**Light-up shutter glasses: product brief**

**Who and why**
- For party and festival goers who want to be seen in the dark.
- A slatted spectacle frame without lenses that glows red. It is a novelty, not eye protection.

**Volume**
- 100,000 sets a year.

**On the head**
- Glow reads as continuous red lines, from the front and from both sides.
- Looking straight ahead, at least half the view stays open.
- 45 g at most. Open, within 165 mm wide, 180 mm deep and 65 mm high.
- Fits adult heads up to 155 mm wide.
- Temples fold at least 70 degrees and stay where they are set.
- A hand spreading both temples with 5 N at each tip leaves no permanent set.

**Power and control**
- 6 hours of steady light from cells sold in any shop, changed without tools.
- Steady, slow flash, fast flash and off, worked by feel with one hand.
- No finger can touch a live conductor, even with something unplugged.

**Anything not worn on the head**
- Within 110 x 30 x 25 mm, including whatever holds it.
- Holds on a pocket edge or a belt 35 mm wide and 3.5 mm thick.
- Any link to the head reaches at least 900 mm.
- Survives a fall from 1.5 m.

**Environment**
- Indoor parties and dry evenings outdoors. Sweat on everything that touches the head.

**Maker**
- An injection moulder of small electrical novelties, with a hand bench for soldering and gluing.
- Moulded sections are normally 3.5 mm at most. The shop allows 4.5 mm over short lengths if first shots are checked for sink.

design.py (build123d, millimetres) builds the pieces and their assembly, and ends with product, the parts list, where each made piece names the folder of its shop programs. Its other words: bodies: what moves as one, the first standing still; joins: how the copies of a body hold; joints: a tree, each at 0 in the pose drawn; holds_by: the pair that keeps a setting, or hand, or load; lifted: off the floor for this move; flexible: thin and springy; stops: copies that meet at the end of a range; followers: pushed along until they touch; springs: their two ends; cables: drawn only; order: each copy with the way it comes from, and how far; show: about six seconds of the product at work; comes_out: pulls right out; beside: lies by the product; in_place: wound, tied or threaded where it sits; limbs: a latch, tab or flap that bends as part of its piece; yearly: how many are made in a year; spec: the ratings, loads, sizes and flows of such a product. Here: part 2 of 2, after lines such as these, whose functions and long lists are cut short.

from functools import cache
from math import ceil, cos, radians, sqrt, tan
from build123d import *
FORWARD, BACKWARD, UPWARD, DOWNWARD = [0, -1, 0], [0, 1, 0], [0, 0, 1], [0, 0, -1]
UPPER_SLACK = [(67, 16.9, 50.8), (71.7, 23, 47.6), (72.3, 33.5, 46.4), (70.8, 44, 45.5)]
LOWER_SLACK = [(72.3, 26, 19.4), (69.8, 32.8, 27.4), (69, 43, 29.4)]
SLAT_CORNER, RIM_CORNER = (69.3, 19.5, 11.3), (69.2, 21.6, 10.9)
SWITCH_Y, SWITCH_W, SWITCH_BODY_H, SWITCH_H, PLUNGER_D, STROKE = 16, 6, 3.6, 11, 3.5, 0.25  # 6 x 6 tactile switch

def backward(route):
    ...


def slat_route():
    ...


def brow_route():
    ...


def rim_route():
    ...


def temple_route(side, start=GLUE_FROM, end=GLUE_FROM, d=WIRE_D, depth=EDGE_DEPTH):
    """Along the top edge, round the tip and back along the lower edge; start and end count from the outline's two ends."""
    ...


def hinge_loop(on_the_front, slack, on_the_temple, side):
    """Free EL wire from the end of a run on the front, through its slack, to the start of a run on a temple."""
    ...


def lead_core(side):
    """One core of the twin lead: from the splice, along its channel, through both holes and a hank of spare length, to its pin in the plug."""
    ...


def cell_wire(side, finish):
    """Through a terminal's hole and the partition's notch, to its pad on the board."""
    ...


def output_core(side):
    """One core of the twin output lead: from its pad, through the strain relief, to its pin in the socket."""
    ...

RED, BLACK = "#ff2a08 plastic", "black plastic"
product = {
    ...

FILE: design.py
    "cables": [
        hinge_loop(slat_route(), [SLAT_CORNER, *LOWER_SLACK], backward(temple_route(-1)), -1),
        hinge_loop(backward(brow_route()), UPPER_SLACK, temple_route(-1), -1),
        hinge_loop(brow_route(), UPPER_SLACK, temple_route(1), 1),
        hinge_loop(backward(rim_route()), [RIM_CORNER, *LOWER_SLACK], backward(temple_route(1)), 1),
        cell_wire(1, "red plastic"), cell_wire(-1, BLACK), output_core(1), output_core(-1), lead_core(1), lead_core(-1),
    ],

    "order": [
        {"put": ["Front-1"]},
        {"put": ["Right temple-1", "Left temple-1"], "from": BACKWARD, "travel": 15},
        {"put": ["Hinge screw-1", "Hinge screw-2"], "from": UPWARD, "travel": 15},
        {"put": ["Splice-1"], "from": DOWNWARD, "travel": 8},
        *[{"put": [wire + " wire-1"], "in_place": "wound"} for wire in ("Feed", "Slat", "Left temple", "Brow", "Right temple", "Rim")],
        {"put": ["End cap-1"], "from": -slat_route()[0][1], "travel": 8},
        {"put": ["End cap-2"], "from": rim_route()[-1][1], "travel": 8},
        # Each spring's tail is hooked under its strap; springs and wires are soldered to the contacts before these go into the case
        {"group": "bridge", "steps": [{"put": ["Bridge-1"]}, {"put": ["Cell spring-1"], "from": [1, 0, 0], "travel": 8}]},
        {"group": "minus", "steps": [{"put": ["Terminal-2"]}, {"put": ["Cell spring-2"], "from": [1, 0, 0], "travel": 8}]},
        {"group": "inverter", "steps": [
            {"put": ["Board-1"]},
            {"put": ["Transformer-1"], "from": UPWARD, "travel": 10},
            {"put": ["Switch-1", "Switch plunger-1"], "from": UPWARD, "travel": 10},
            {"put": ["Button-1"], "from": UPWARD, "travel": 8}]},
        {"group": "box", "steps": [
            {"put": ["Case-1"]},
            *[{"put": [copy], "from": UPWARD, "travel": 20} for copy in ("@bridge", "@minus", "Terminal-1", "@inverter", "Strain relief-1", "Cover-1")],
            *[{"put": [copy], "from": DOWNWARD, "travel": 15} for copy in ("Box screw-1", "Pocket clip-1", "Box screw-2")],
            {"put": ["Cell-1", "Cell-2"], "from": UPWARD, "travel": 15},
            {"put": ["Battery door-1"], "from": FORWARD, "travel": 55}]},
        {"put": ["@box"], "from": UPWARD, "travel": 30},
        {"put": ["Socket-1", "Plug-1"], "from": UPWARD, "travel": 15},
    ],
    "show": [
        {"move": {"press": STROKE}, "seconds": 0.3}, {"move": {"press": 0}, "light": True, "seconds": 1.2},  # steady
        *[{"move": {fold: angle}, "light": True, "seconds": 0.8} for fold in ("right fold", "left fold") for angle in (70, 0)],
        *[{"move": {"press": depth}, "light": True, "seconds": 0.2} for depth in (STROKE, 0)],  # a second press makes it flash
        *[{"light": lit, "seconds": 0.35} for lit in (False, True, False, True)],
    ],
    "beside": ["Case-1"],
    "spec": {"volts": 3, "watts": 0.38, "run_hours": 6, "use": "worn, handheld", "drop_mm": 1500,
             "loads": [{"joint": "right fold", "newtons": 5}, {"joint": "left fold", "newtons": 5}]},  # a hand spreading a temple
}
